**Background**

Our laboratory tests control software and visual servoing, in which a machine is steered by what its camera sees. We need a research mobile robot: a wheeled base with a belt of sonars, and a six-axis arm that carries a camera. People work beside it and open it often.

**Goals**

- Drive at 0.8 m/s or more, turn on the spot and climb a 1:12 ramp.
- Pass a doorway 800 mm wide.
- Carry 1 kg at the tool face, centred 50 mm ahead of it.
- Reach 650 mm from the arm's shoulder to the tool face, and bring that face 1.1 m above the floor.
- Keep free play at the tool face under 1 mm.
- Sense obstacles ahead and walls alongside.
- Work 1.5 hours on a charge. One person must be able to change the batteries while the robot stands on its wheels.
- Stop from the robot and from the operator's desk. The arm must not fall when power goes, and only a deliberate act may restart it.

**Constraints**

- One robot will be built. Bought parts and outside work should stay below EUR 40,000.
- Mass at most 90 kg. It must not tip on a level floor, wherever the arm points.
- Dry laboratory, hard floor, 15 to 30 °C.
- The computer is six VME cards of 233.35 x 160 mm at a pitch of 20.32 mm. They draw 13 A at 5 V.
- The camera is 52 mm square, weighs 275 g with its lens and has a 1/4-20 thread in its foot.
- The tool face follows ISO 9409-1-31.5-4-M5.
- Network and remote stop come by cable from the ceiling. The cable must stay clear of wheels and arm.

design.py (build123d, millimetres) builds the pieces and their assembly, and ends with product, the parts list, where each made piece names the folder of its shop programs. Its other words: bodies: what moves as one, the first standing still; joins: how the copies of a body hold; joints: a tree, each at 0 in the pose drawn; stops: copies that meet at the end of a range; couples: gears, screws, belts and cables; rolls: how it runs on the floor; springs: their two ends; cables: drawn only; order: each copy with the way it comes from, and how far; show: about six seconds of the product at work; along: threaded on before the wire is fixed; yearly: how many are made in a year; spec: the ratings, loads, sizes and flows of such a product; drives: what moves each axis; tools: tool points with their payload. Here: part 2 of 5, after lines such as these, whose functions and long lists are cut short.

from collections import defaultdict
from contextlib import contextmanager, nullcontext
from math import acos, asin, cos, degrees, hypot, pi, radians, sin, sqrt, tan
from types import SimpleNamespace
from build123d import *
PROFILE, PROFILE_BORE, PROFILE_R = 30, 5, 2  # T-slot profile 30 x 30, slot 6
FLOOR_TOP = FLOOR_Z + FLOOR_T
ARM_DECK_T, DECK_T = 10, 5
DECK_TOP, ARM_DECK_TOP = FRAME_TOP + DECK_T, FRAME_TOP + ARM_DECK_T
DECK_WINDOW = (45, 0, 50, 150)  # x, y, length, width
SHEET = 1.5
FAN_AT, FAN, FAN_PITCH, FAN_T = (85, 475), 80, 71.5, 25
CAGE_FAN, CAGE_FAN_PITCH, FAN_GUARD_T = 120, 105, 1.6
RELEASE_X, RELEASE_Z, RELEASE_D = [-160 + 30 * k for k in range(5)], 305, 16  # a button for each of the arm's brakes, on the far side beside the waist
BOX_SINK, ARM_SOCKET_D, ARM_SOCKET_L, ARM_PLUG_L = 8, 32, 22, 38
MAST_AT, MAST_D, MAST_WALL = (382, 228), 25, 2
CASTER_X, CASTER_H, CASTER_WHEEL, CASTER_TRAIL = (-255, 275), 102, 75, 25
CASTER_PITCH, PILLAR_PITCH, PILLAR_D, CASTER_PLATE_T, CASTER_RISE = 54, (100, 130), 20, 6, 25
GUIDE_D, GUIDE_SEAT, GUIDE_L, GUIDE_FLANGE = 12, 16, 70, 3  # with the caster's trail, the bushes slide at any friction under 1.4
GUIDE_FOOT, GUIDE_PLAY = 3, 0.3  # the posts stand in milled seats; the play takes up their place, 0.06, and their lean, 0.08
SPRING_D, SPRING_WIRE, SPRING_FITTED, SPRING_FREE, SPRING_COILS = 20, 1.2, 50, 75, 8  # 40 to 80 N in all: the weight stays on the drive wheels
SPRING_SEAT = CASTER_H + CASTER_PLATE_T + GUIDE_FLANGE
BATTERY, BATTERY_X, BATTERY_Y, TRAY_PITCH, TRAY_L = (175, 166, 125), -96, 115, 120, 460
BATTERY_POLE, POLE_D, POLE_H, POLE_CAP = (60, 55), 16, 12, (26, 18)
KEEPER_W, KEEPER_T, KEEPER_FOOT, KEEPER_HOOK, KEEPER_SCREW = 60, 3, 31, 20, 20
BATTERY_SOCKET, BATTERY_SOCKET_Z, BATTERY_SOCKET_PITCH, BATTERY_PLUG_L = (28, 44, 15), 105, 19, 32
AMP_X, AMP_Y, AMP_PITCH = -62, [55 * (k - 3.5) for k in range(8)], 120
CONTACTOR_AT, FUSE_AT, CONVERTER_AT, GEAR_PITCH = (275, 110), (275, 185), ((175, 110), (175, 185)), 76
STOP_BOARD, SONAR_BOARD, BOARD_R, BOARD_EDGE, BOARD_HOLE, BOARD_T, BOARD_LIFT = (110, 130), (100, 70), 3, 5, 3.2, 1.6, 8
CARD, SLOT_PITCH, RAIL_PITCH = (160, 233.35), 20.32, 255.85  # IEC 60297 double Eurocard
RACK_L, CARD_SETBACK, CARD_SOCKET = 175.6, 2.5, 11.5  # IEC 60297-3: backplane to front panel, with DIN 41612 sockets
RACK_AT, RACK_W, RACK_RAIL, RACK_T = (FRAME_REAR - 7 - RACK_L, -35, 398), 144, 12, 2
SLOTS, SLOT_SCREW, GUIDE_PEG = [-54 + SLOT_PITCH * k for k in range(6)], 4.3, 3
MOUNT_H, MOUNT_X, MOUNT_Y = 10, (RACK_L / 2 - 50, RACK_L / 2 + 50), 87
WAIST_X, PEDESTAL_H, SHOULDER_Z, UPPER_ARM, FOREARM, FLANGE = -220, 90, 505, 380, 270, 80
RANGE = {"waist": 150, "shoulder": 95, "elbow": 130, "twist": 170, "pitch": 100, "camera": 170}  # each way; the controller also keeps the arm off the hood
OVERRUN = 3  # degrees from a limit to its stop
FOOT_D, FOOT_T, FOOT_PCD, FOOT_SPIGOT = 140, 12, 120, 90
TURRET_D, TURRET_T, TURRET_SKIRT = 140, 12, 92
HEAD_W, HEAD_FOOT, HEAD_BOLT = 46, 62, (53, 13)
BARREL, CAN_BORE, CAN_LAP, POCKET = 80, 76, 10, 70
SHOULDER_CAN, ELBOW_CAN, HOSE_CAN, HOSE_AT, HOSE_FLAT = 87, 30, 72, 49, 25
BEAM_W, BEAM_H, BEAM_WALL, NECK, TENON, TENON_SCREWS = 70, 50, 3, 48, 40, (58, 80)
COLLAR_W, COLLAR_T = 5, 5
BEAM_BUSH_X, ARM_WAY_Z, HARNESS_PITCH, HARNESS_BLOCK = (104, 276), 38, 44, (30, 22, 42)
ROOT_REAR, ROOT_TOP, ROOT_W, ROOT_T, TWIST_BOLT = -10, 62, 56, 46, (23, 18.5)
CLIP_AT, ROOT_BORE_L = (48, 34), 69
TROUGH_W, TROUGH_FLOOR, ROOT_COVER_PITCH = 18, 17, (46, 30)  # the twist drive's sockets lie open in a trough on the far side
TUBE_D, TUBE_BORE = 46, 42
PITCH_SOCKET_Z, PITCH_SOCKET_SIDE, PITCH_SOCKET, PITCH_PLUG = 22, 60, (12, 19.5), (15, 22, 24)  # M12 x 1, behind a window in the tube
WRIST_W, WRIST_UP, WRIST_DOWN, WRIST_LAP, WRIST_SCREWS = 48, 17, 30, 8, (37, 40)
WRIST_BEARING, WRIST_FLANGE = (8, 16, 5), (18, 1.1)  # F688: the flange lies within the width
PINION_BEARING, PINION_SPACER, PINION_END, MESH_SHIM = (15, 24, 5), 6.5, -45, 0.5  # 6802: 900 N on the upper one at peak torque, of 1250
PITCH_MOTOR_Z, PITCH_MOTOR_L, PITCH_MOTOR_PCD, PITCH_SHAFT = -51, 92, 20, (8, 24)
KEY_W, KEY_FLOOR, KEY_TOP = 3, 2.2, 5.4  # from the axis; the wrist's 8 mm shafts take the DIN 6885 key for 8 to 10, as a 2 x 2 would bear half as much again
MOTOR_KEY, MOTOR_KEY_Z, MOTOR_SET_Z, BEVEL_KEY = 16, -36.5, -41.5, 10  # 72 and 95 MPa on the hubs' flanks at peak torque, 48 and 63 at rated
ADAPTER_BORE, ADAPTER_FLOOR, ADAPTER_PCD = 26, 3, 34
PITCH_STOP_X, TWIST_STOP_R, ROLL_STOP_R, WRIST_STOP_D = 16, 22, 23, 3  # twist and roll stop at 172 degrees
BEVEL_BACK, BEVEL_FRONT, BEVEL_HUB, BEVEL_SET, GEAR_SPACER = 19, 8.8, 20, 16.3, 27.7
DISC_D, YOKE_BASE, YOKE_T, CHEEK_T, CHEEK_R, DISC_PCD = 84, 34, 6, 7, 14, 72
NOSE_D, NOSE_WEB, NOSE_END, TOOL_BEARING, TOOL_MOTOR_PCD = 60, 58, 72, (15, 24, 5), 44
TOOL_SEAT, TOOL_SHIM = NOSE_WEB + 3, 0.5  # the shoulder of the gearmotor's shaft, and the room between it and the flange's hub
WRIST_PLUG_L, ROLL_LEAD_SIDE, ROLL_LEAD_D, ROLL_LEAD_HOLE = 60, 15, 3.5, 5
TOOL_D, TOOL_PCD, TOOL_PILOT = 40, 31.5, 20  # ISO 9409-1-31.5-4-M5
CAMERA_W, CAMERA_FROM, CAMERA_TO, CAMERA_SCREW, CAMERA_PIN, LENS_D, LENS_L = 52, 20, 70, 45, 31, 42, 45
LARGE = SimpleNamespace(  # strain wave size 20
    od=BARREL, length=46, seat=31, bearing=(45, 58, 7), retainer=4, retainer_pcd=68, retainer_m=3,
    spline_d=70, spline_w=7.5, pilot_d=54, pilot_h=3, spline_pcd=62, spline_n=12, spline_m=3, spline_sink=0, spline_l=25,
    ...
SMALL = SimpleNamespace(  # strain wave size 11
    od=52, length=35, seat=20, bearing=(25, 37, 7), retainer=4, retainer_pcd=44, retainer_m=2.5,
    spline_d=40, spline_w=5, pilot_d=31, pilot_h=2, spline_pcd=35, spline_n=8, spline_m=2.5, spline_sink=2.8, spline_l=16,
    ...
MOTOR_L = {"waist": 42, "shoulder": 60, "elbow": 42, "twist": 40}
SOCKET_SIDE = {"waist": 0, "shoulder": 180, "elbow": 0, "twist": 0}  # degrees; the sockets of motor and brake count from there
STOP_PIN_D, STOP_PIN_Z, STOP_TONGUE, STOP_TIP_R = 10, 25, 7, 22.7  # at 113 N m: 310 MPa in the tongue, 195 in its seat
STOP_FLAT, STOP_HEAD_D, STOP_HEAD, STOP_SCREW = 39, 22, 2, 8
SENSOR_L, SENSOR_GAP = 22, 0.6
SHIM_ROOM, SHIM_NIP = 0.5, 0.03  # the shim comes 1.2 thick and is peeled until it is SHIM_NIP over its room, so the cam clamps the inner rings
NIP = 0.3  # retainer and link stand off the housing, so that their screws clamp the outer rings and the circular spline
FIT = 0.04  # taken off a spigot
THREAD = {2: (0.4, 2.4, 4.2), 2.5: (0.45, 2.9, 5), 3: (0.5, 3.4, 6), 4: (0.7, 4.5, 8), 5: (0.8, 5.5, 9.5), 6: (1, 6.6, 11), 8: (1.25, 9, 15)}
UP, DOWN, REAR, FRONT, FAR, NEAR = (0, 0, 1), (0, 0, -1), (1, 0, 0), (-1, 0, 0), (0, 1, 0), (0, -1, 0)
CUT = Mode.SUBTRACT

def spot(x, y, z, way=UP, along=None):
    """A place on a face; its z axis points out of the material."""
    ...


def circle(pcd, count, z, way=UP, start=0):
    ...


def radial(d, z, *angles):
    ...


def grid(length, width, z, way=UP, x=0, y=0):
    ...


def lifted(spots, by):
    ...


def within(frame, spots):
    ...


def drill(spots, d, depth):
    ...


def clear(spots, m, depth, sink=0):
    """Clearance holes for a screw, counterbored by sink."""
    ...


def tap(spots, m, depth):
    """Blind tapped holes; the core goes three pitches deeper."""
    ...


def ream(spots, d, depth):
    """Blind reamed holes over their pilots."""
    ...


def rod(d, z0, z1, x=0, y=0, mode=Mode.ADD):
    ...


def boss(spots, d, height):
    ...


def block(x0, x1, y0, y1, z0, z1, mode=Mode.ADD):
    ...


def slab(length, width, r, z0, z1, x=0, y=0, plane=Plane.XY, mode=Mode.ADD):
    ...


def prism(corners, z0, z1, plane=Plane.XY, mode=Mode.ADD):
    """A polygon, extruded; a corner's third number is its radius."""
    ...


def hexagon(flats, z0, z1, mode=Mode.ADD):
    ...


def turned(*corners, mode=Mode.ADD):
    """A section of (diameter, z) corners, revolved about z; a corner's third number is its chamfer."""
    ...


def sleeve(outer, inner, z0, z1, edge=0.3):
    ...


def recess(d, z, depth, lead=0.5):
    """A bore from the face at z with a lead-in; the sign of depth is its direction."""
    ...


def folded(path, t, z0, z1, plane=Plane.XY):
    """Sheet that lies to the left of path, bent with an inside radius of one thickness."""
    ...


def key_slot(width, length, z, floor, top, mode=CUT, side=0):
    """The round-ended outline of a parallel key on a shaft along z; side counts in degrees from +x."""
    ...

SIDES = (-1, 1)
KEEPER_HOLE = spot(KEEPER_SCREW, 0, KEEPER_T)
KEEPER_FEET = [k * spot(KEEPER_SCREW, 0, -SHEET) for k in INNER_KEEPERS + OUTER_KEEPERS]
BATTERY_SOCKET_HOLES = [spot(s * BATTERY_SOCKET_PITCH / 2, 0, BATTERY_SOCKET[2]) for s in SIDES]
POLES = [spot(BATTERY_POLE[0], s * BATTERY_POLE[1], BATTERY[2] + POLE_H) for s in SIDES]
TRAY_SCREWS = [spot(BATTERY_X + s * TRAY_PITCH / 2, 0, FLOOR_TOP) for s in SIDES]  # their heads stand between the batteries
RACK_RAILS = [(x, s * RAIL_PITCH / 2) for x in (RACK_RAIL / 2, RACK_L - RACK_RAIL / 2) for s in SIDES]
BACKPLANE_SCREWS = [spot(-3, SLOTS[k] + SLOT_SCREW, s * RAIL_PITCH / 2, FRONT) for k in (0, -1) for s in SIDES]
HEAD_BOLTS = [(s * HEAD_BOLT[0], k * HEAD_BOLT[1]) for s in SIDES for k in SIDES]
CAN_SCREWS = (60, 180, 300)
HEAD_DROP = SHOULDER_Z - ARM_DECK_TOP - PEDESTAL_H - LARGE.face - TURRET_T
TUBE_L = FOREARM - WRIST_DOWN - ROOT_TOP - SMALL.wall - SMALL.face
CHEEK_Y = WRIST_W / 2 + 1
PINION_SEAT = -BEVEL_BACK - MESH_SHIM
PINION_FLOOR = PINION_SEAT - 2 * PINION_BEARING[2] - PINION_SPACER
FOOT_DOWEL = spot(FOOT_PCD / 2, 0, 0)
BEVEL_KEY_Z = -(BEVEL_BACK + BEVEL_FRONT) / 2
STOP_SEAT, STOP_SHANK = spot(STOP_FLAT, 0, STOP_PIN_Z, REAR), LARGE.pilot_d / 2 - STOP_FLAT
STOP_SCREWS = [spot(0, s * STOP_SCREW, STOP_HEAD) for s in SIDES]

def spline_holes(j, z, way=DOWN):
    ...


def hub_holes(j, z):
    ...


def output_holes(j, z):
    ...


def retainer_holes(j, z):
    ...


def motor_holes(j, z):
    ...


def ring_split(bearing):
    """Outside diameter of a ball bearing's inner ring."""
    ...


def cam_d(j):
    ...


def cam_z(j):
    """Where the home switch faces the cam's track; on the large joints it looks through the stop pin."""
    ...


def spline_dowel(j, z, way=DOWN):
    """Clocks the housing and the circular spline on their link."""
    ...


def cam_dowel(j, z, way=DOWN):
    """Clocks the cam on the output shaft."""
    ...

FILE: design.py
def make_outer_ring(bearing):
    with BuildPart() as part:
        turned((ring_split(bearing) + 0.1, 0), (bearing[1], 0, 0.3), (bearing[1], bearing[2], 0.3), (ring_split(bearing) + 0.1, bearing[2]))
    return part.part


# ---------------------------------------------------------------- casters and batteries
def make_caster_plate():
    with BuildPart() as part:
        slab(PILLAR_PITCH[0] + 28, PILLAR_PITCH[1] + 28, 14, 0, CASTER_PLATE_T)
        drill(grid(*PILLAR_PITCH, CASTER_PLATE_T), GUIDE_SEAT, CASTER_PLATE_T)
        drill(grid(CASTER_PITCH, CASTER_PITCH, CASTER_PLATE_T), 6, CASTER_PLATE_T)
    return part.part


def make_caster_pillar():
    seat = CASTER_H - FLOOR_TOP
    top = seat + CASTER_PLATE_T - 0.5
    with BuildPart() as part:
        turned((0, 0), (PILLAR_D, 0, 0.5), (PILLAR_D, seat, 0.3), (GUIDE_SEAT - 0.1, seat), (GUIDE_SEAT - 0.1, top, 0.5), (0, top))
        tap([spot(0, 0, 0, DOWN), spot(0, 0, top)], 6, 14)
    return part.part


def spring_post_blank():
    top = SPRING_SEAT + SPRING_FITTED - FLOOR_TOP
    with BuildPart() as part:
        turned((0, -GUIDE_FOOT), (GUIDE_D, -GUIDE_FOOT, 0.3), (GUIDE_D, top, 0.8), (0, top))
        tap([spot(0, 0, -GUIDE_FOOT, DOWN), spot(0, 0, top)], 6, 14)
    return part.part


def make_spring_post():  # ground to two sizes: the foot for its seat in the floor plate, the rest for the bush
    foot, run, top = GUIDE_D - FIT, GUIDE_D - GUIDE_PLAY, SPRING_SEAT + SPRING_FITTED - FLOOR_TOP
    with BuildPart() as part:
        add(spring_post_blank())
        turned((foot, -GUIDE_FOOT), (GUIDE_SEAT, -GUIDE_FOOT), (GUIDE_SEAT, top), (run, top), (run, 0), (foot, 0), mode=CUT)
    return part.part


def make_caster_bush():  # greased; the spring bears on its flange, and its two ends are the caster's stops
    seat, flange, plain, tight = CASTER_H - FLOOR_TOP, SPRING_SEAT - GUIDE_FLANGE - FLOOR_TOP, GUIDE_SEAT - 0.4, GUIDE_SEAT + 0.04
    with BuildPart() as part:
        turned((GUIDE_D, 0, 0.5), (plain, 0, 0.3), (plain, seat - 1), (tight, seat), (tight, flange), (SPRING_D + 1, flange, 0.3), (SPRING_D + 1, flange + GUIDE_FLANGE, 0.3),
               (GUIDE_SEAT, flange + GUIDE_FLANGE), (GUIDE_SEAT, GUIDE_L, 0.3), (GUIDE_D, GUIDE_L, 0.3))
    return part.part


def make_spring_cap():  # guides the spring and ends the caster's rise
    low = FLOOR_TOP + GUIDE_L + CASTER_RISE - SPRING_SEAT - SPRING_FITTED
    with BuildPart() as part:
        turned((GUIDE_D + 0.2, low, 0.3), (GUIDE_SEAT, low, 0.3), (GUIDE_SEAT, 0), (SPRING_D + 1, 0, 0.3), (SPRING_D + 1, 4, 0.5), (6.6, 4), (6.6, 0), (GUIDE_D + 0.2, 0))
    return part.part


def make_caster_spring():
    with BuildPart() as part:
        rod(SPRING_D, 0, SPRING_FITTED)
        rod(SPRING_D - 2 * SPRING_WIRE, 0, SPRING_FITTED, mode=CUT)
    return part.part


def make_caster_mount():
    with BuildPart() as part:
        slab(70, 70, 6, CASTER_H - 4, CASTER_H)
        turned((0, CASTER_H - 4), (52, CASTER_H - 4), (52, CASTER_H - 12, 2), (12, CASTER_H - 12), (12, CASTER_H - 17.2), (20, CASTER_H - 17.2), (20, CASTER_H - 20), (0, CASTER_H - 20))
        clear(grid(CASTER_PITCH, CASTER_PITCH, CASTER_H), 6, 4)
    return part.part


def make_caster_fork():
    axle, crown = CASTER_WHEEL / 2, CASTER_H - 17.1
    with BuildPart() as part:
        turned((12.1, crown), (56, crown), (56, crown + 5, 2), (12.1, crown + 5))
        for y in (-16, 13):
            prism([(-20, crown), (CASTER_TRAIL - 8, axle - 10, 6), (CASTER_TRAIL + 12, axle - 10, 6), (20, crown)], y, y + 3, Plane.XZ)
        boss([spot(CASTER_TRAIL, -19, axle, FAR)], 8, 38)
    return part.part


def make_caster_wheel():
    with BuildPart() as part:
        turned((8.1, -12.9), (20, -12.9), (24, -7), (54, -7), (58, -12), (CASTER_WHEEL, -12, 3), (CASTER_WHEEL, 12, 3), (58, 12), (54, 7), (24, 7), (20, 12.9), (8.1, 12.9))
    return part.part


def make_battery_tray():
    half = BATTERY[0] / 2 + 2 * SHEET + 0.5
    with BuildPart() as part:
        folded([(-half, 22), (-half, 0), (half, 0), (half, 22)], SHEET, -TRAY_L / 2, TRAY_L / 2, Plane.XZ)
        clear(within(Pos(-BATTERY_X, 0, SHEET - FLOOR_TOP), TRAY_SCREWS + KEEPER_FEET), 5, SHEET)
    return part.part


def make_battery_keeper():  # stands against a battery's side and hooks over its top
    top = BATTERY[2] + 0.5
    with BuildPart() as part:
        folded([(-KEEPER_HOOK, top), (0, top), (0, 0), (KEEPER_FOOT, 0)], KEEPER_T, -KEEPER_W / 2, KEEPER_W / 2, Plane.XZ)
        clear([KEEPER_HOLE], 5, KEEPER_T)
    return part.part


def make_battery():
    with BuildPart() as part:
        slab(*BATTERY[:2], 5, 0, BATTERY[2])
        fillet(part.edges().group_by(Axis.Z)[-1], 3)
        for s in SIDES:
            rod(POLE_D, BATTERY[2], BATTERY[2] + POLE_H, BATTERY_POLE[0], s * BATTERY_POLE[1])
        drill(POLES, 6, 10)
    return part.part


def make_pole_cap():  # the lead's lug and its screw lie in a cap that covers the whole pole
    width, height = POLE_CAP
    with BuildPart() as part:
        slab(width, width, 4, 1 - POLE_H, height)
        rod(POLE_D + 1, 1 - POLE_H, 0, mode=CUT)
        rod(6, -8, 0)
    return part.part


def make_battery_socket():  # y up, toward its plug
    width, length, thick = BATTERY_SOCKET
    with BuildPart() as part:
        slab(width, length, 2, 0, thick)
        block(3 - width / 2, width / 2 - 3, length / 2 - 14, length / 2, 3, thick - 3, CUT)
        clear(BATTERY_SOCKET_HOLES, 3, thick)
    return part.part


def make_battery_plug():
    width, length, thick = BATTERY_SOCKET
    with BuildPart() as part:
        slab(width, BATTERY_PLUG_L, 2, 1, thick, 0, (length + BATTERY_PLUG_L) / 2)
        block(3.05 - width / 2, width / 2 - 3.05, length / 2 - 13, length / 2, 3.05, thick - 3.05)
    return part.part


# ---------------------------------------------------------------- electronics
def footed(pitch, width):
    """The 3 mm foot of a bought unit, with two holes for M4."""
    slab(pitch + 12, width, 2, 0, 3)
    clear([spot(s * pitch / 2, 0, 3) for s in SIDES], 4, 3)


def make_amplifier():
    with BuildPart() as part:
        footed(AMP_PITCH, 28)
        block(-52, 44, -14, 14, 3, 72)
        block(44, 53, -8, 8, 20, 68)  # supply, motor and command sockets
        for y in (-17, 14):
            for z in range(12, 70, 12):
                block(-52, 44, y, y + 3, z, z + 2)
    return part.part


def make_converter():
    with BuildPart() as part:
        footed(GEAR_PITCH, 55)
        block(-31, 31, -27, 27, 3, 32)
        block(-24, 24, -25, -15, 32, 42)
    return part.part


def make_contactor():
    with BuildPart() as part:
        footed(GEAR_PITCH, 40)
        slab(56, 44, 6, 3, 50)
        for s in SIDES:
            rod(12, 50, 60, s * 16)
        block(-8, 8, 22, 28, 20, 32)
    return part.part


def make_fuse_block():
    with BuildPart() as part:
        footed(GEAR_PITCH, 36)
        block(-30, 30, -17, 17, 3, 22)
        for x in (-21, -7, 7, 21):
            block(x - 2.5, x + 2.5, -9, 9, 22, 33)
    return part.part


def bare_board(size):
    with BuildPart() as part:
        slab(*size, BOARD_R, 0, BOARD_T)
        drill(grid(*(v - 2 * BOARD_EDGE for v in size), BOARD_T), BOARD_HOLE, BOARD_T)
    return part.part


def make_stop_board():  # watchdog, latching stop relay and brake outputs
    return bare_board(STOP_BOARD)


def make_sonar_board():  # fires one sonar at a time and returns its echo
    return bare_board(SONAR_BOARD)


def make_board_spacer():
    with BuildPart() as part:
        hexagon(5.5, 0, BOARD_LIFT)
        rod(3, -5, 0)
        rod(3, BOARD_LIFT - 6, BOARD_LIFT, mode=CUT)
    return part.part


def make_rubber_mount():
    with BuildPart() as part:
        rod(15, 0, MOUNT_H)
        rod(4, -5, 0)
        rod(4, MOUNT_H - 5, MOUNT_H, mode=CUT)
    return part.part


def make_rack_side():
    foot, y = DECK_TOP + MOUNT_H - RACK_AT[2], RACK_W / 2
    with BuildPart() as part:
        folded([(y, (RAIL_PITCH + RACK_RAIL) / 2), (y, foot), (MOUNT_Y + 8, foot)], RACK_T, -RACK_L / 2 - 4, RACK_L / 2 + 4, Plane.YZ)
        slab(RACK_L - 2 * RACK_RAIL - 12, 60, 5, -y - RACK_T, -y, 0, CARD[1] / 2 + 25, Plane.XZ, CUT)  # lets the air out over the cards
        clear([spot(x - RACK_L / 2, y, z, NEAR) for x, z in RACK_RAILS], 4, RACK_T)
        clear([spot(x - RACK_L / 2, MOUNT_Y, foot + RACK_T) for x in MOUNT_X], 4, RACK_T)
    return part.part


def make_rack_rail():
    half = RACK_RAIL / 2
    with BuildPart() as part:
        block(-half, half, -RACK_W / 2, RACK_W / 2, -half, half)
        tap([spot(0, s * RACK_W / 2, 0, (0, s, 0)) for s in SIDES], 4, 10)
        drill([spot(0, y, half) for y in SLOTS], GUIDE_PEG, RACK_RAIL)
        drill([spot(half, y + SLOT_SCREW, 0, REAR) for y in SLOTS], 2.5, RACK_RAIL)
    return part.part


def make_card_guide():  # its slit pegs snap through the rails
    high, pegs = (RAIL_PITCH - RACK_RAIL - CARD[1]) / 2, (RACK_L - RACK_RAIL) / 2
    with BuildPart() as part:
        block(-RACK_L / 2, RACK_L / 2, -3, 3, 0, high + 2)
        block(-RACK_L / 2, RACK_L / 2, -1, 1, high - 0.2, high + 2, CUT)
        barb, catch, tip = GUIDE_PEG / 2 + 0.35, -RACK_RAIL - 0.1, -RACK_RAIL - 2
        for x in (-pegs, pegs):
            rod(GUIDE_PEG - 0.1, catch, 0, x)
            prism([(x - barb, catch), (x - 1.1, tip), (x + 1.1, tip), (x + barb, catch)], -0.7, 0.7, Plane.XZ)
            block(x - 0.5, x + 0.5, -2, 2, tip, -2, CUT)
    return part.part


def make_backplane():
    with BuildPart() as part:
        block(-3, 0, 2 - RACK_W / 2, RACK_W / 2 - 2, -(RAIL_PITCH + RACK_RAIL) / 2, (RAIL_PITCH + RACK_RAIL) / 2)
        for y in SLOTS:
            for s in SIDES:  # DIN 41612 sockets
                block(0, CARD_SOCKET, y + 1, y + 10, s * 22, s * 111)
        block(-13, -3, 20, 60, -60, -45)
        clear(BACKPLANE_SCREWS, 2.5, 3)
    return part.part


def make_card():
    start = RACK_L - CARD_SETBACK - CARD[0]
    with BuildPart() as part:
        block(start, start + CARD[0], -BOARD_T / 2, BOARD_T / 2, -CARD[1] / 2, CARD[1] / 2)
        block(RACK_L, RACK_L + 2.5, -3.3, 16.7, -131, 131)
        for s in SIDES:
            block(CARD_SOCKET, CARD_SOCKET + 11, BOARD_T / 2, 10, s * 22, s * 111)
            block(RACK_L - 10, RACK_L, BOARD_T / 2, 8, s * 104, s * 112)  # holds the panel
            block(RACK_L + 2.5, RACK_L + 14, -2, 15, s * 108, s * 114)  # handle
            block(RACK_L + 2.5, RACK_L + 12, 1, 12, s * 25, s * 75)  # socket
            block(45, 135, BOARD_T / 2, 5, s * 10, s * 95)
        clear([spot(RACK_L + 2.5, SLOT_SCREW, s * RAIL_PITCH / 2, REAR) for s in SIDES], 2.5, 2.5)
    return part.part


def make_fan(size, pitch):  # blows toward +z
    hub, throat = 0.4 * size, size - 4
    with BuildPart() as part:
        slab(size, size, 4, -FAN_T, 0)
        rod(throat, -FAN_T, 0, mode=CUT)
        rod(hub, 2 - FAN_T, 0)
        block(1 - size / 2, size / 2 - 1, -2, 2, -3, 0)
        with PolarLocations(0, 7):
            with Locations(Pos((hub + throat) / 4 - 2, 0, -13) * Rot(40, 0, 0)):
                Box((throat - hub) / 2, 18, 1.2)
        drill(grid(pitch, pitch, 0), 4.3, FAN_T)
    return part.part


def make_fan_guard(size, pitch):
    with BuildPart() as part:
        with BuildSketch():
            for d in range(size - 4, 20, -16):
                Circle(d / 2)
                Circle(d / 2 - 1.6, mode=CUT)
            Circle(8)
            for angle in (45, -45):
                Rectangle(pitch * sqrt(2), 3, rotation=angle)
            with GridLocations(pitch, pitch, 2, 2):
                Circle(4.2)
                Circle(THREAD[4][1] / 2, mode=CUT)
        extrude(amount=FAN_GUARD_T)
    return part.part


def make_stop_button():
    with BuildPart() as part:
        turned((0, -42), (19, -42), (19, -14), (22, -14), (22, 0), (30, 0), (30, 10), (20, 10), (20, 16), (40, 16), (40, 27, 4), (0, 27))
    return part.part


def make_start_button():
    with BuildPart() as part:
        turned((0, -42), (19, -42), (19, -14), (22, -14), (22, 0), (30, 0), (30, 12, 1), (24, 12), (24, 10), (0, 10))
    return part.part


def make_release_button():
    d = RELEASE_D
    with BuildPart() as part:
        turned((0, -22), (d - 3, -22), (d - 3, -10), (d, -10), (d, 0), (d + 3, 0), (d + 3, 2, 0.5), (d - 2, 2), (d - 2, 1.5), (0, 1.5))
    return part.part


def make_rotary_switch():
    with BuildPart() as part:
        turned((0, -42), (19, -42), (19, -14), (22, -14), (22, 0), (34, 0), (34, 8, 1), (14, 8), (14, 16), (0, 16))
        slab(44, 8, 3, 14, 28)
    return part.part


def make_panel_socket(poles):
    with BuildPart() as part:
        turned((0, -30), (19, -30), (19, -14), (22, -14), (22, 0), (28, 0), (28, 4, 1), (17, 4), (17, -10), (0, -10))
        boss(circle(8, poles, -10), 2.4, 9)
    return part.part


def make_panel_nut(d, flats):
    with BuildPart() as part:
        hexagon(flats, 0, 5)
        rod(d, 0, 5, mode=CUT)
    return part.part


def make_arm_socket():
    d = ARM_SOCKET_D
    with BuildPart() as part:
        turned((0, -ARM_SOCKET_L), (d - 4, -ARM_SOCKET_L, 0.5), (d - 4, -10), (d, -10, 0.8), (d, 0), (d + 8, 0), (d + 8, 3), (d, 3), (d, 15, 0.8), (0, 15))
    return part.part


def make_arm_plug():
    d = ARM_SOCKET_D
    with BuildPart() as part:
        turned((d, 5), (d + 6, 5, 0.5), (d + 6, 20, 1), (d - 6, 20), (d - 6, ARM_PLUG_L, 2), (0, ARM_PLUG_L), (0, 15), (d, 15))
    return part.part


def make_harness_block():
    length, width, height = HARNESS_BLOCK
    with BuildPart() as part:
        footed(HARNESS_PITCH, width)
        block(-length / 2, length / 2, -width / 2, width / 2, 3, height)
    return part.part


def make_pitch_plug():  # an elbow; its nut goes through the tube's window onto the gearmotor's socket
    nut, height, reach = PITCH_PLUG
    with BuildPart() as part:
        turned((PITCH_SOCKET[0], 0), (nut, 0, 0.5), (nut, 14, 0.5), (11, 14), (11, height), (0, height), (0, 6), (PITCH_SOCKET[0], 6))
        boss([spot(-7, 0, height, REAR)], 13, reach + 1)
        boss([spot(-7, 0, height, REAR)], 8, reach + 7)
    return part.part


def make_profile_cap():
    with BuildPart() as part:
        slab(PROFILE, PROFILE, PROFILE_R, 0, 2)
        turned((0, 0), (0, -8), (PROFILE_BORE + 0.08, -8, 0.5), (PROFILE_BORE + 0.08, 0))
    return part.part


def make_window_liner():
    length, width = DECK_WINDOW[2:]
    with BuildPart() as part:
        slab(length + 6, width + 6, 18, 0, 1.5)
        slab(length + 0.08, width + 0.08, 15.04, -DECK_T, 0)
        slab(length - 3, width - 3, 13.5, -DECK_T, 1.5, mode=CUT)
    return part.part


def make_mast_plug():
    stem = MAST_D - 2 * MAST_WALL + 0.08
    with BuildPart() as part:
        turned((0, 0), (stem - 4, 0), (stem - 4, -12), (stem, -12, 1), (stem, 0), (MAST_D, 0), (MAST_D, 4, 1.5), (0, 4))
    return part.part


def make_bush(hole):
    with BuildPart() as part:
        turned((hole - 2.5, -5), (hole + 0.08, -5, 0.5), (hole + 0.08, 0), (hole + 4, 0), (hole + 4, 1.5, 0.5), (hole - 2.5, 1.5, 0.5))
    return part.part


def make_hose_fitting():
    with BuildPart() as part:
        turned((18, -8), (25, -8, 1), (25, 0), (29, 0), (29, 7), (33, 7), (33, 40, 1), (28.4, 40), (28.4, 14), (18, 14))
        hexagon(30, 0, 7)
        rod(18, 0, 7, mode=CUT)
    return part.part


# ---------------------------------------------------------------- joint cartridges
def gear_housing(j):
    outer, land = j.bearing[1], j.spline_d - 0.6
    with BuildPart() as part:
        turned((j.pilot_d, 0, 0.3), (land, 0), (land, NIP), (j.od, NIP, 0.5), (j.od, j.length, 0.5), (outer, j.length, 0.5), (outer, j.seat), (j.pilot_d, j.seat))
        tap(spline_holes(j, 0), j.spline_m, j.spline_l - j.wall + j.spline_sink + 1)
        ream(spline_dowel(j, 0), j.clock - 0.02, j.clock_in)
        tap(retainer_holes(j, j.length), j.retainer_m, 7)
        if j is LARGE:
            block(STOP_FLAT, j.od, -j.od, j.od, STOP_PIN_Z - STOP_HEAD_D / 2 - 1, STOP_PIN_Z + STOP_HEAD_D / 2 + 1, CUT)
            drill([STOP_SEAT], STOP_PIN_D, STOP_FLAT)
            tap(within(STOP_SEAT, lifted(STOP_SCREWS, -STOP_HEAD)), 3, 5)
        else:
            drill(radial(j.od, cam_z(j), 0), 4, j.od / 2)  # M4 x 0.5 for the home switch
            ream([spot(-TWIST_STOP_R, 0, j.length)], WRIST_STOP_D - 0.02, 5)
    return part.part


def retainer(j):
    low, top, inner, outer = j.seat + 2 * j.bearing[2], j.length + j.retainer, j.bearing[1] - 5, j.bearing[1] - 0.2
    with BuildPart() as part:
        turned((inner, low), (outer, low, 0.3), (outer, j.length + NIP), (j.od, j.length + NIP, 0.5), (j.od, top, 0.5), (inner, top, 0.3))
        clear(retainer_holes(j, top), j.retainer_m, j.retainer, 2)
        if j is SMALL:
            drill([spot(-TWIST_STOP_R, 0, top)], WRIST_STOP_D + 0.02, j.retainer)
    return part.part


def output_shaft(j):
    seat, shoulder, back, pilot = j.bearing[0], ring_split(j.bearing) - 0.2, j.face - j.flange_t, j.out_pilot - FIT
    top = j.seat + 2 * j.bearing[2] + SHIM_ROOM
    with BuildPart() as part:
        turned((j.hub_bore, j.seat, 0.3), (seat, j.seat, 0.5), (seat, top), (shoulder, top), (shoulder, back), (j.flange_d, back, 0.3),
               (j.flange_d, j.face, 0.5), (pilot, j.face), (pilot, j.face + 2, 0.5), (j.hub_bore, j.face + 2, 0.3))
        tap(hub_holes(j, j.seat), j.hub_m, j.hub_l - j.seat + j.hub_from + 2)
        ream(cam_dowel(j, j.seat), j.clock - 0.02, j.cam_dowel[2] / 2)
        drill(output_holes(j, j.face), j.out_m, j.flange_t)
        drill([spot(-j.out_pcd / 2, 0, j.face)], j.dowel - 0.02, j.flange_t)
    return part.part


def cam_blank(j):
    outer, pilot = ring_split(j.bearing) - 0.2, j.hub_bore - FIT
    with BuildPart() as part:
        turned((0, j.hub_to - 2.5), (pilot, j.hub_to - 2.5, 0.3), (pilot, j.hub_to), (cam_d(j), j.hub_to), (cam_d(j), j.seat - 1), (outer, j.seat - 1), (outer, j.seat),
               (pilot, j.seat), (pilot, j.seat + 3, 0.3), (0, j.seat + 3))
    return part.part


def cam_disc(j, stop=None):
    """Lies between flexspline and output shaft and clamps the inner rings. Its home track is high over one half of the travel and low over
    the other, so the switch tells which way the middle lies. Its lug meets the stop pin's tongue flat, at stop degrees each way."""
    outer, track = ring_split(j.bearing) - 0.2, j.seat - 2
    with BuildPart() as part:
        add(cam_blank(j))
        with BuildSketch(Plane.XY.offset(j.hub_to)) as relief:
            if stop:
                Circle(outer)
                Circle(j.cam_home, mode=CUT)
            Rectangle(3 * outer, 1.5 * outer, align=(Align.CENTER, Align.MAX))
            Circle(j.cam_root, mode=CUT)
            if stop:
                apex = -STOP_TONGUE / 2 / sin(radians(stop))
                x, y = apex + 2 * outer * cos(radians(stop)), 2 * outer * sin(radians(stop))
                Polygon((apex, 0), (x, y), (-3 * outer, y), (-3 * outer, -y), (x, -y), align=None, mode=CUT)
            fillet([v for v in relief.vertices() if abs(hypot(v.X, v.Y) - (j.cam_home if v.Y > 0.01 else j.cam_root)) < 0.01], 2.1)
        extrude(amount=track - j.hub_to, mode=CUT)
        clear(hub_holes(j, j.hub_to), j.hub_m, j.seat - j.hub_to)
        drill(cam_dowel(j, j.hub_to), j.clock + 0.02, j.seat - j.hub_to)
    return part.part


def make_gear_housing():
    return gear_housing(LARGE)


def make_twist_housing():
    return gear_housing(SMALL)


def make_retainer():
    return retainer(LARGE)


def make_twist_retainer():
    return retainer(SMALL)


def make_output_shaft():
    return output_shaft(LARGE)


def make_twist_shaft():  # the stop pin runs in a rebate round the flange, and meets the lug that is left in it
    back, root = SMALL.face - SMALL.flange_t, TWIST_STOP_R - WRIST_STOP_D / 2 - 0.3
    with BuildPart() as part:
        add(output_shaft(SMALL))
        with BuildSketch(Plane.XY.offset(back)) as rebate:
            Circle(SMALL.od / 2)
            Circle(root, mode=CUT)
            Rectangle(SMALL.od, WRIST_STOP_D, align=(Align.MIN, Align.CENTER), mode=CUT)
            fillet([v for v in rebate.vertices() if abs(hypot(v.X, v.Y) - root) < 0.01], 1.6)
        extrude(amount=SMALL.flange_t / 2, mode=CUT)
    return part.part


def make_waist_cam():
    return cam_disc(LARGE, RANGE["waist"] + OVERRUN)


def make_shoulder_cam():
    return cam_disc(LARGE, RANGE["shoulder"] + OVERRUN)


def make_elbow_cam():
    return cam_disc(LARGE, RANGE["elbow"] + OVERRUN)


def make_twist_cam():
    return cam_disc(SMALL)


def make_circular_spline(j):
    with BuildPart() as part:
        turned((j.cup_d + 0.2, -j.spline_w), (j.spline_d - 0.02, -j.spline_w, 0.4), (j.spline_d - 0.02, 0), (j.pilot_d - 0.02, 0), (j.pilot_d - 0.02, j.pilot_h, 0.3), (j.cup_d + 0.2, j.pilot_h))
        clear(spline_holes(j, 0, UP), j.spline_m, j.spline_w)
        drill(spline_dowel(j, 0, UP), j.clock + 0.02, j.spline_w)
    return part.part


def make_flexspline(j):
    inner = j.cup_d - 1
    with BuildPart() as part:
        turned((inner, -j.spline_w), (j.cup_d, -j.spline_w), (j.cup_d, j.cup_top, 0.4), (j.hub_d, j.cup_top), (j.hub_d, j.hub_to), (j.hub_bore, j.hub_to),
               (j.hub_bore, j.hub_from), (j.hub_d, j.hub_from), (j.hub_d, j.cup_top - 0.6), (inner, j.cup_top - 0.6))
        clear(hub_holes(j, j.hub_from), j.hub_m, j.hub_to - j.hub_from)
    return part.part


def wave_screw(j):
    return radial(j.wave_d, j.wave_top - j.wave_screw[0], 0)


def make_wave_generator(j):
    with BuildPart() as part:
        turned((j.shaft, 0.5 - j.spline_w), (j.cup_d - 1.1, 0.5 - j.spline_w, 0.3), (j.cup_d - 1.1, 0.5, 0.3), (j.wave_d, 0.5), (j.wave_d, j.wave_top, 0.3), (j.shaft, j.wave_top))
        drill(wave_screw(j), j.wave_screw[0], j.wave_d / 2)
    return part.part


def motor_back(j, joint):
    return -j.wall - MOTOR_L[joint]


def encoder_holes(j, z):
    return circle(j.encoder[2], 2, z, DOWN)


def brake_holes(j, z):
    return circle(j.brake[2], 2, z, DOWN, 90)


def make_motor(j, joint):
    front, back = -j.wall, motor_back(j, joint)
    with BuildPart() as part:
        turned((j.tail + 0.05, back), (j.motor_d, back, 0.5), (j.motor_d, front, 0.5), (j.motor_pilot - 0.02, front), (j.motor_pilot - 0.02, front + 2, 0.3), (j.shaft + 0.05, front + 2),
               (j.shaft + 0.05, front - 8), (0.7 * j.motor_d, front - 8), (0.7 * j.motor_d, back + 7), (j.tail + 0.05, back + 7))
        drill(motor_holes(j, front), j.motor_m, 7)
        drill(brake_holes(j, back), j.brake_m, 6)
        with Locations(Rot(0, 0, SOCKET_SIDE[joint] + j.motor_socket) * Pos(j.motor_d / 2 + (2 if j is LARGE else 3.5), 0, back + 8)):
            Box(*((6, 7, 12) if j is LARGE else (8, 5, 8)))  # keyed socket, between two of the circular spline's screws
    return part.part


def make_rotor(j, joint):
    front, back, shaft = -j.wall - 8.1, motor_back(j, joint) + 7.1, j.shaft - 0.01
    end = motor_back(j, joint) - j.brake[1] - j.encoder[1] + 3
    with BuildPart() as part:
        turned((0, end), (j.tail, end, 0.3), (j.tail, back), (0.7 * j.motor_d - 1, back), (0.7 * j.motor_d - 1, front), (shaft, front), (shaft, j.wave_top, 0.3), (0, j.wave_top))
        block(j.shaft / 2 - 0.5, j.shaft, -j.shaft, j.shaft, 0, j.wave_top, CUT)
    return part.part


def make_brake(j):
    (d, length, _), (disc, near, far), bore = j.brake, j.brake_disc, j.tail + 1
    with BuildPart() as part:
        turned((bore, 0), (d, 0, 0.5), (d, -length, 0.5), (bore, -length), (bore, -far), (disc + 1, -far), (disc + 1, -near), (bore, -near))
        clear(brake_holes(j, -length), j.brake_m, length, j.brake_sink)
        drill(encoder_holes(j, -length), 2, 5)
        with Locations(Rot(0, 0, j.brake_socket) * Pos(d / 2 + 1.5, 0, -9.5 if j is LARGE else -4)):
            Box(*((5, 7, 11) if j is LARGE else (4, 5, 6)))  # keyed socket
    return part.part


def make_brake_disc(j):
    with BuildPart() as part:
        sleeve(j.brake_disc[0], j.tail + 0.03, 0.1 - j.brake_disc[2], -0.1 - j.brake_disc[1])
    return part.part


def make_encoder(j):
    d, length, pcd = j.encoder
    with BuildPart() as part:
        turned((j.tail + 1, 0), (d, 0), (d, -length, 0.5), (0, -length), (0, 2 - length), (pcd - 4, 2 - length), (pcd - 4, -2), (j.tail + 1, -2))
        block(-3, 3, -5, 5, -length - 4, -length)  # keyed socket
        clear(encoder_holes(j, -length), 2, length)
    return part.part


def make_code_wheel(j):  # set on its shaft with retaining compound
    bore, hub, rim = j.tail + 0.03, j.tail + 4, j.encoder[2] - 5
    with BuildPart() as part:
        turned((bore, -2.1), (hub, -2.1), (hub, -4), (rim, -4), (rim, -4.6), (hub, -4.6), (hub, -6), (bore, -6))
    return part.part


def make_home_switch():
    with BuildPart() as part:
        rod(4, 0, SENSOR_L)
    return part.part


def make_shim(j):
    with BuildPart() as part:
        rod(ring_split(j.bearing) - 0.2, 0, SHIM_ROOM + SHIM_NIP)
        rod(j.bearing[0] + 0.1, 0, SHIM_ROOM + SHIM_NIP, mode=CUT)
    return part.part

def stop_pin_blank():
    d, tip = STOP_PIN_D - 0.02, STOP_TIP_R - STOP_FLAT
    with BuildPart() as part:
        turned((0, tip), (d - 0.1, tip), (d - 0.1, STOP_SHANK), (d, STOP_SHANK + 0.5), (d, 0), (STOP_HEAD_D, 0), (STOP_HEAD_D, STOP_HEAD, 0.3), (0, STOP_HEAD))
    return part.part


def make_stop_pin():  # slides in; the two screws in its head set the tongue square to the cam within 1.5 degrees, of the 8 that it may turn
    with BuildPart() as part:
        add(stop_pin_blank())
        with BuildSketch(Plane.XY.offset(STOP_SHANK)):
            Circle(STOP_PIN_D)
            Rectangle(STOP_TONGUE, STOP_TONGUE, mode=CUT)
        extrude(amount=-STOP_PIN_D, mode=CUT)
        drill([spot(0, 0, STOP_HEAD)], 4, LARGE.od / 2)  # M4 x 0.5 for the home switch
        clear(STOP_SCREWS, 3, STOP_HEAD)
    return part.part


def make_switch_nut():
    with BuildPart() as part:
        hexagon(6, 0, 2)
        rod(4, 0, 2, mode=CUT)
    return part.part


def drive_seat(j):
    """In a link whose face is z = 0: the seat of the circular spline, and behind it the motor's."""
    recess(j.spline_d, 0, -j.spline_w)
    rod(j.pilot_d, -j.relief, 0, mode=CUT)
    rod(j.motor_pilot, -j.wall, 0, mode=CUT)
    clear(motor_holes(j, -j.relief), j.motor_m, j.wall - j.relief, j.motor_sink)
    clear(spline_holes(j, -j.wall), j.spline_m, j.wall - j.spline_w, j.spline_sink)
    drill(spline_dowel(j, -j.wall), j.clock + 0.02, j.wall - j.spline_w)


def flange_seat(j, thickness):
    """In a link whose face is z = 0: pilot, dowel hole and screw holes for an output flange."""
    recess(j.out_pilot, 0, 2.5)
    clear(output_holes(j, thickness), j.out_m, thickness, thickness - j.out_floor)
    drill([spot(-j.out_pcd / 2, 0, 0, DOWN)], j.dowel + 0.02, min(thickness, TURRET_T))


def can_seat(z, way, floor):
    """A spigot for a can, from the face at z, round a pocket that reaches down to floor."""
    turned((0, z), (CAN_BORE - 0.1, z), (CAN_BORE - 0.1, z + way * CAN_LAP, 0.5), (0, z + way * CAN_LAP))
    rod(POCKET, floor, z + way * CAN_LAP, mode=CUT)
    drill(radial(CAN_BORE, z + way * CAN_LAP / 2, *CAN_SCREWS), 3, 4)


# ---------------------------------------------------------------- links
PEDESTAL_BUSH = radial(94, -60, 0)


def make_pedestal():
    flange, spigot = FOOT_T - PEDESTAL_H, FOOT_SPIGOT - FIT
    with BuildPart() as part:
        turned((0, 0), (94, 0, 1), (94, flange), (FOOT_D, flange, 1), (FOOT_D, -PEDESTAL_H, 0.5), (spigot, -PEDESTAL_H), (spigot, -PEDESTAL_H - 4, 0.7),
               (82, -PEDESTAL_H - 4, 0.5), (82, -LARGE.wall), (0, -LARGE.wall))
        drive_seat(LARGE)
        clear(circle(FOOT_PCD, 6, flange, start=30), 6, FOOT_T)
        drill([Pos(0, 0, flange) * FOOT_DOWEL], 4.02, FOOT_T)
        drill(PEDESTAL_BUSH, 8, 10)
    return part.part


def make_turret():
    with BuildPart() as part:
        turned((0, 0), (TURRET_D - 6, 0), (TURRET_D - 6, -TURRET_SKIRT, 0.5), (TURRET_D, -TURRET_SKIRT, 0.5), (TURRET_D, TURRET_T, 2), (0, TURRET_T))
        flange_seat(LARGE, TURRET_T)
        drill([spot(x, y, TURRET_T) for x, y in HEAD_BOLTS], 6, TURRET_T)
        drill([spot(s * HEAD_BOLT[0], 0, TURRET_T) for s in SIDES], 3.98, TURRET_T)
    return part.part


def make_shoulder_head():  # x up
    foot, r = FOOT_T - HEAD_DROP, BARREL / 2
    with BuildPart() as part:
        prism([(0, r), (foot, r, 8), (foot, HEAD_FOOT, 2), (-HEAD_DROP, HEAD_FOOT), (-HEAD_DROP, -HEAD_FOOT), (foot, -HEAD_FOOT, 2), (foot, -r, 8), (0, -r)], -HEAD_W, 0)
        rod(BARREL, -HEAD_W, 0)
        can_seat(-HEAD_W, -1, -LARGE.wall)
        drive_seat(LARGE)
        slab(28, 64, 10, -HEAD_W, -8, foot + 18, mode=CUT)
        clear([spot(foot, y, z - HEAD_W / 2, REAR) for y, z in HEAD_BOLTS], 6, FOOT_T)
        drill([spot(foot, s * HEAD_BOLT[0], -HEAD_W / 2, REAR) for s in SIDES], 4.02, FOOT_T)
    return part.part


def arm_hub(way, z0):
    """A barrel with a neck and a tenon for the upper arm, which lies toward way x. Epoxy fills the tenon's play and takes the moment."""
    half, inset = BEAM_H / 2, BEAM_WALL + 0.15
    with BuildSketch(mode=Mode.PRIVATE) as outline:
        Circle(BARREL / 2)
        with Locations((way * NECK / 2, 0)):
            Rectangle(NECK, BEAM_H)
        fillet([v for v in outline.vertices() if abs(abs(v.Y) - half) < 0.01 and abs(v.X) < NECK - 1], 12)
    extrude(Plane.XY.offset(z0) * outline.sketch_local, BEAM_W, dir=UP)
    block(way * NECK, way * (NECK + TENON), inset - half, half - inset, z0 + inset, z0 + BEAM_W - inset)
    drill([spot(way * (NECK + TENON), 0, way * ARM_WAY_Z, (way, 0, 0))], 20, NECK + TENON - POCKET / 2 + 5)
    tap([spot(way * x, 0, z0 + BEAM_W / 2 + s * (BEAM_W / 2 - inset), (0, 0, s)) for x in TENON_SCREWS for s in SIDES], 5, 10)


HARNESS_FEET = [spot(0, s * HARNESS_PITCH / 2, LARGE.out_floor) for s in SIDES]


def make_shoulder_hub():
    with BuildPart() as part:
        arm_hub(1, 0)
        can_seat(BEAM_W, 1, LARGE.out_floor)
        flange_seat(LARGE, LARGE.out_floor)
        drill(HARNESS_FEET, 4, LARGE.out_floor)
    return part.part


def make_elbow_hub():
    with BuildPart() as part:
        arm_hub(-1, -BEAM_W)
        can_seat(-BEAM_W, -1, -LARGE.wall)
        drive_seat(LARGE)
    return part.part


BEAM_SCREWS = [spot(x, 0, BEAM_W / 2 + s * BEAM_W / 2, (0, 0, s)) for x in (*TENON_SCREWS, *(UPPER_ARM - v for v in TENON_SCREWS)) for s in SIDES]
BEAM_BUSHES = [spot(x, 0, 0, DOWN) for x in BEAM_BUSH_X]


def make_upper_arm():
    with BuildPart() as part:
        slab(BEAM_H, BEAM_W, BEAM_WALL, NECK, UPPER_ARM - NECK, 0, BEAM_W / 2, Plane.YZ)
        block(NECK, UPPER_ARM - NECK, BEAM_WALL - BEAM_H / 2, BEAM_H / 2 - BEAM_WALL, BEAM_WALL, BEAM_W - BEAM_WALL, CUT)
        clear(BEAM_SCREWS, 5, BEAM_WALL)
        drill(BEAM_BUSHES, 22, BEAM_WALL)
    return part.part


def make_arm_collar():  # the bright flange at each end of the upper arm; it keeps the tube's mouth from spreading
    with BuildPart() as part:
        slab(BEAM_H + 2 * COLLAR_W, BEAM_W + 2 * COLLAR_W, COLLAR_W, 0, COLLAR_T, 0, BEAM_W / 2, Plane.YZ)
        slab(BEAM_H + 0.3, BEAM_W + 0.3, BEAM_WALL, 0, COLLAR_T, 0, BEAM_W / 2, Plane.YZ, CUT)
    return part.part


def motor_can(length):
    turned((CAN_BORE, 0, 0.4), (BARREL, 0, 0.4), (BARREL, length, 1), (0, length), (0, length - 3), (CAN_BORE, length - 3))
    clear(radial(BARREL, CAN_LAP / 2, *CAN_SCREWS), 3, 3)


def make_shoulder_can():
    with BuildPart() as part:
        motor_can(SHOULDER_CAN)
        drill(radial(BARREL, SHOULDER_CAN / 2, 0), 12, 4)
    return part.part


def make_elbow_can():
    with BuildPart() as part:
        motor_can(ELBOW_CAN)
    return part.part


def make_hose_can():
    with BuildPart() as part:
        turned((CAN_BORE, 0, 0.4), (BARREL, 0, 0.4), (BARREL, CAN_LAP + 6, 1), (60, CAN_LAP + 6), (60, HOSE_CAN, 1), (0, HOSE_CAN), (0, HOSE_CAN - 5), (38, HOSE_CAN - 5), (38, CAN_LAP + 1, 2), (CAN_BORE, CAN_LAP + 1))
        clear(radial(BARREL, CAN_LAP / 2, *CAN_SCREWS), 3, 3)
        block(-BARREL, -HOSE_FLAT, -BARREL, BARREL, HOSE_AT - 21, HOSE_CAN, CUT)
        drill([spot(-HOSE_FLAT, 0, HOSE_AT, FRONT)], 25, HOSE_FLAT - 12)  # M25 x 1.5 for the hose fitting
    return part.part


TWIST_BOLTS = grid(2 * TWIST_BOLT[0], 2 * TWIST_BOLT[1], 0)
TWIST_DOWELS = [spot(s * TWIST_BOLT[0], 0, 0) for s in SIDES]
ROOT_FACE = spot(ROOT_TOP, 0, ROOT_T / 2, REAR, FAR)
ROOT_COVER_SCREWS = grid(*ROOT_COVER_PITCH, ROOT_T, x=ROOT_COVER_PITCH[0] / 2)
CLIP_SPOT = spot(CLIP_AT[0], -ROOT_W / 2, CLIP_AT[1], NEAR)


def forearm_root_blank():  # x along the forearm
    with BuildPart() as part:
        with BuildSketch() as outline:
            Circle(BARREL / 2)
            with Locations((ROOT_TOP / 2, 0)):
                Rectangle(ROOT_TOP, ROOT_W)
            fillet([v for v in outline.vertices() if abs(abs(v.Y) - ROOT_W / 2) < 0.01 and v.X < ROOT_TOP - 1], 12)
        extrude(amount=TURRET_T)
        prism([(ROOT_REAR, -ROOT_W / 2, 6), (ROOT_TOP, -ROOT_W / 2), (ROOT_TOP, ROOT_W / 2), (ROOT_REAR, ROOT_W / 2, 6)], 0, ROOT_T)
        flange_seat(LARGE, ROOT_T)
        drill([ROOT_FACE], SMALL.motor_d + 3, ROOT_BORE_L)
        tap(within(ROOT_FACE, TWIST_BOLTS), 3, 8)
        ream(within(ROOT_FACE, TWIST_DOWELS), 2.98, 6)
        tap([CLIP_SPOT], 4, 8)
        tap(ROOT_COVER_SCREWS, 3, 6)
    return part.part


def make_forearm_root():  # the twist drive slides in with its sockets in the trough and is plugged there; the leads come in at the rear
    with BuildPart() as part:
        add(forearm_root_blank())
        block(ROOT_REAR, ROOT_TOP, -TROUGH_W / 2, TROUGH_W / 2, TROUGH_FLOOR, ROOT_T, CUT)
    return part.part


def make_root_cover():
    with BuildPart() as part:
        slab(ROOT_TOP - ROOT_REAR - 2, ROOT_W - 2, 5, ROOT_T, ROOT_T + SHEET, (ROOT_TOP + ROOT_REAR) / 2)
        clear(lifted(ROOT_COVER_SCREWS, SHEET), 3, SHEET)
    return part.part


def make_twist_plate():
    with BuildPart() as part:
        slab(ROOT_W, SMALL.od, 4, -SMALL.wall, 0)
        drive_seat(SMALL)
        clear(TWIST_BOLTS, 3, SMALL.wall)
        drill(TWIST_DOWELS, 3.02, SMALL.wall)
    return part.part


TUBE_SCREWS = (0, 120, 240)
PITCH_PLUG_AT = radial(2 * (PITCH_SOCKET[1] - 6), PITCH_SOCKET_Z, PITCH_SOCKET_SIDE)[0] * Rot(0, 0, -90)


def make_forearm_tube():
    with BuildPart() as part:
        turned((0, 0), (TUBE_D, 0, 0.5), (TUBE_D, TUBE_L, 0.3), (TUBE_BORE, TUBE_L, 0.4), (TUBE_BORE, SMALL.out_floor), (0, SMALL.out_floor))
        flange_seat(SMALL, SMALL.out_floor)
        clear(radial(TUBE_D, TUBE_L - WRIST_LAP / 2, *TUBE_SCREWS), 3, 3)
        drill(radial(TUBE_D, PITCH_SOCKET_Z, PITCH_SOCKET_SIDE), PITCH_PLUG[0] + 1, 5)
    return part.part


def pitch_stops():
    """Two pins beside the near cheek of the yoke, which meets them just past its limits."""
    stop = radians(RANGE["pitch"] + OVERRUN)
    return [spot(s * PITCH_STOP_X, -WRIST_W / 2, (PITCH_STOP_X * cos(stop) - CHEEK_R - 2) / sin(stop), NEAR) for s in SIDES]


def adapter_holes(z):  # turned so that a driver passes the gearmotor's socket
    return circle(ADAPTER_PCD, 3, z, DOWN, PITCH_SOCKET_SIDE + 40)


def pitch_motor_holes(z):
    return circle(PITCH_MOTOR_PCD, 4, z, start=45)


def make_wrist_head():
    low, pilot, bore = -WRIST_DOWN - WRIST_LAP, ADAPTER_BORE - FIT, PINION_BEARING[1] - 4
    with BuildPart() as part:
        slab(TUBE_D, WRIST_W, 4, -WRIST_DOWN, WRIST_UP)
        turned((0, -WRIST_DOWN), (0, low - 1.5), (pilot, low - 1.5, 0.3), (pilot, low), (TUBE_BORE - FIT, low, 0.5), (TUBE_BORE - FIT, -WRIST_DOWN))
        slab(30, 2 * BEVEL_BACK, 5.5, PINION_SEAT, WRIST_UP, mode=CUT)
        rod(PINION_BEARING[1] - 0.01, PINION_FLOOR, PINION_SEAT, mode=CUT)
        rod(bore, low - 1.5, PINION_FLOOR, mode=CUT)
        tap(adapter_holes(low), 3, 8)
        drill([spot(0, WRIST_W / 2, 0, FAR)], WRIST_BEARING[1] - 0.01, WRIST_W)
        drill([spot(0, s * WRIST_W / 2, 0, (0, s, 0)) for s in SIDES], WRIST_FLANGE[0] + 0.5, WRIST_FLANGE[1])
        ream(pitch_stops(), 3.98, 5)
        drill([spot(TUBE_D / 2, 0, -BEVEL_SET, REAR)], 5, 10)  # to the pinion's set screw
        tap(grid(*WRIST_SCREWS, WRIST_UP), 2.5, 6)
        tap(radial(TUBE_BORE, low + WRIST_LAP / 2, *TUBE_SCREWS), 3, 5)
    return part.part


def make_pitch_adapter():  # carries the gearmotor under the wrist head
    top, floor, d = -WRIST_DOWN - WRIST_LAP, PITCH_MOTOR_Z + ADAPTER_FLOOR, TUBE_BORE - 1
    with BuildPart() as part:
        turned((14, PITCH_MOTOR_Z, 0.3), (d, PITCH_MOTOR_Z, 0.5), (d, top, 0.5), (ADAPTER_BORE, top, 0.3), (ADAPTER_BORE, floor), (14, floor))
        clear(adapter_holes(PITCH_MOTOR_Z), 3, top - PITCH_MOTOR_Z)
        clear(pitch_motor_holes(floor), 2.5, ADAPTER_FLOOR)
        drill(radial(d, MOTOR_SET_Z, 0), 3.4, d / 2)  # to the set screw over the gearmotor's key
    return part.part


KEY_RELIEF_Z = MOTOR_KEY_Z + MOTOR_KEY / 2 + 2


def make_pinion_shaft():  # runs in two bearings of its own, so that the gearbox gives only torque; the gearmotor's keyed shaft slides into it
    nose, seat, collar = WRIST_BEARING[0] - 0.01, PINION_BEARING[0] + 0.01, ring_split(PINION_BEARING) - 0.3
    bore, socket, step, tip = PITCH_SHAFT[0], PITCH_MOTOR_Z + PITCH_SHAFT[1] + 2.5, PINION_SEAT - 0.1, 2.5 - BEVEL_FRONT
    with BuildPart() as part:
        turned((0, socket + 1), (bore - 0.2, socket + 1), (bore - 0.2, socket), (bore, socket), (bore, PINION_END, 0.3), (collar, PINION_END, 0.3),
               (collar, PINION_FLOOR, 0.3), (seat, PINION_FLOOR), (seat, step, 0.3), (nose, step), (nose, tip, 0.4), (0, tip))
        drill(radial(collar, KEY_RELIEF_Z, 0), KEY_W + 0.4, collar / 2)  # the keyway runs out into it
        block(0, KEY_TOP, -KEY_W / 2, KEY_W / 2, PINION_END, KEY_RELIEF_Z, CUT)
        drill(radial(collar, MOTOR_SET_Z, 0), 3, collar / 2)
        key_slot(KEY_W, BEVEL_BACK - BEVEL_FRONT + KEY_W, BEVEL_KEY_Z, KEY_FLOOR, collar, side=90)
    return part.part


def make_pinion_spacer():  # between the outer rings
    with BuildPart() as part:
        sleeve(PINION_BEARING[1] - 0.2, PINION_BEARING[1] - 4, 0, PINION_SPACER)
    return part.part


def make_gear_spacer():  # sets the mitre gear off the near bearing
    with BuildPart() as part:
        sleeve(ring_split(WRIST_BEARING) - 0.2, WRIST_BEARING[0] + 0.1, 0, GEAR_SPACER)
    return part.part


def make_wrist_cover():
    with BuildPart() as part:
        slab(TUBE_D, WRIST_W, 4, 0, SHEET)
        clear(grid(*WRIST_SCREWS, SHEET), 2.5, SHEET)
    return part.part


CHEEK_SCREWS = [s * (CHEEK_Y + CHEEK_T / 2) for s in SIDES]


def make_wrist_shaft():  # from ground bar, h6; its keyway is open at the far end, and slides over the key that lies in the gear
    d, half = WRIST_BEARING[0] - 0.01, CHEEK_Y + CHEEK_T
    with BuildPart() as part:
        turned((0, -half), (d, -half, 0.5), (d, half, 0.5), (0, half))
        for z in (*CHEEK_SCREWS, -BEVEL_SET):
            block(WRIST_BEARING[0] / 2 - 0.5, d, -d, d, z - 2.5, z + 2.5, CUT)
        key_slot(KEY_W, 2 * (half - BEVEL_FRONT) + KEY_W, -half, KEY_FLOOR, d, side=90)
    return part.part


def make_yoke():
    top = YOKE_BASE + YOKE_T
    with BuildPart() as part:
        rod(DISC_D, YOKE_BASE, top)
        for s in SIDES:
            prism([(-CHEEK_R, YOKE_BASE), (-CHEEK_R, 4 - CHEEK_R), (4 - CHEEK_R, -CHEEK_R), (CHEEK_R - 4, -CHEEK_R), (CHEEK_R, 4 - CHEEK_R), (CHEEK_R, YOKE_BASE)],
                  s * (CHEEK_Y + CHEEK_T / 2) - CHEEK_T / 2, s * (CHEEK_Y + CHEEK_T / 2) + CHEEK_T / 2, Plane.XZ)
        rod(40, YOKE_BASE, top, mode=CUT)
        recess(NOSE_D - 4, top, -2)
        drill(circle(DISC_PCD, 4, top, start=45), 3, YOKE_T)
        drill([spot(0, DISC_D / 2, 0, FAR)], WRIST_BEARING[0], DISC_D)
        drill([spot(CHEEK_R, y, 0, REAR) for y in CHEEK_SCREWS], 4, CHEEK_R)
        tap([spot(0, CHEEK_SCREWS[1], -CHEEK_R, DOWN)], 4, 5.5)
    return part.part


ROLL_LEAD_AT = radial(DISC_D, YOKE_BASE + YOKE_T + 3.5, ROLL_LEAD_SIDE)


def make_tool_housing():
    base, seat, spigot = YOKE_BASE + YOKE_T, NOSE_END - 2 * TOOL_BEARING[2], NOSE_D - 4 - FIT
    with BuildPart() as part:
        turned((52, base - 1.8), (spigot, base - 1.8, 0.4), (spigot, base), (DISC_D, base, 0.5), (DISC_D, base + 7, 1), (NOSE_D, base + 7), (NOSE_D, NOSE_END, 2),
               (TOOL_BEARING[1] - 0.01, NOSE_END, 0.3), (TOOL_BEARING[1] - 0.01, seat), (21, seat), (21, NOSE_WEB, 0.3), (52, NOSE_WEB))
        clear(circle(DISC_PCD, 4, base + 7, start=45), 3, 7)
        tap(circle(TOOL_MOTOR_PCD, 3, NOSE_WEB, DOWN), 2.5, 6)
        ream([spot(0, ROLL_STOP_R, NOSE_END)], WRIST_STOP_D - 0.02, 6)
        drill(ROLL_LEAD_AT, ROLL_LEAD_HOLE, 18)
    return part.part


TOOL_KEY = NOSE_END - 4
ROLL_PEG = radial(TOOL_D, (NOSE_END + 1 + FLANGE) / 2, 270)


def make_tool_flange():
    low, hub, shoulder = TOOL_SEAT + TOOL_SHIM, TOOL_BEARING[0] + 0.01, ring_split(TOOL_BEARING) - 0.2
    with BuildPart() as part:
        turned((8, low, 0.3), (hub, low, 0.4), (hub, NOSE_END), (shoulder, NOSE_END), (shoulder, NOSE_END + 1), (TOOL_D, NOSE_END + 1, 0.3), (TOOL_D, FLANGE, 0.3),
               (TOOL_PILOT, FLANGE, 0.3), (TOOL_PILOT, FLANGE - 5), (8, FLANGE - 5))
        block(0, 5, -1, 1, low, FLANGE - 5, CUT)
        drill(circle(TOOL_PCD, 4, FLANGE, start=45), 5, 7)
        drill([spot(TOOL_PCD / 2, 0, FLANGE)], 4.98, 7)
        ream(ROLL_PEG, WRIST_STOP_D - 0.02, 5)
    return part.part


def make_camera_bracket():  # x up, z along the lens
    shelf = -CAMERA_W / 2
    with BuildPart() as part:
        prism([(22, -22, 10), (22, 22, 10), (shelf - 7, 22, 4), (shelf - 7, -22, 4)], 0, 6)
        block(shelf - 7, shelf, -14, 14, 6, CAMERA_TO - 12)
        turned((0, 0), (TOOL_PILOT - FIT, 0), (TOOL_PILOT - FIT, -1.5, 0.3), (0, -1.5))
        clear(circle(TOOL_PCD, 4, 6, start=45), 5, 6)
        drill([spot(TOOL_PCD / 2, 0, 6)], 5.02, 6)
        drill([spot(shelf, 0, CAMERA_SCREW, REAR)], 6.6, 7)
        drill([spot(shelf, 0, CAMERA_PIN, REAR)], 2.98, 7)
    return part.part
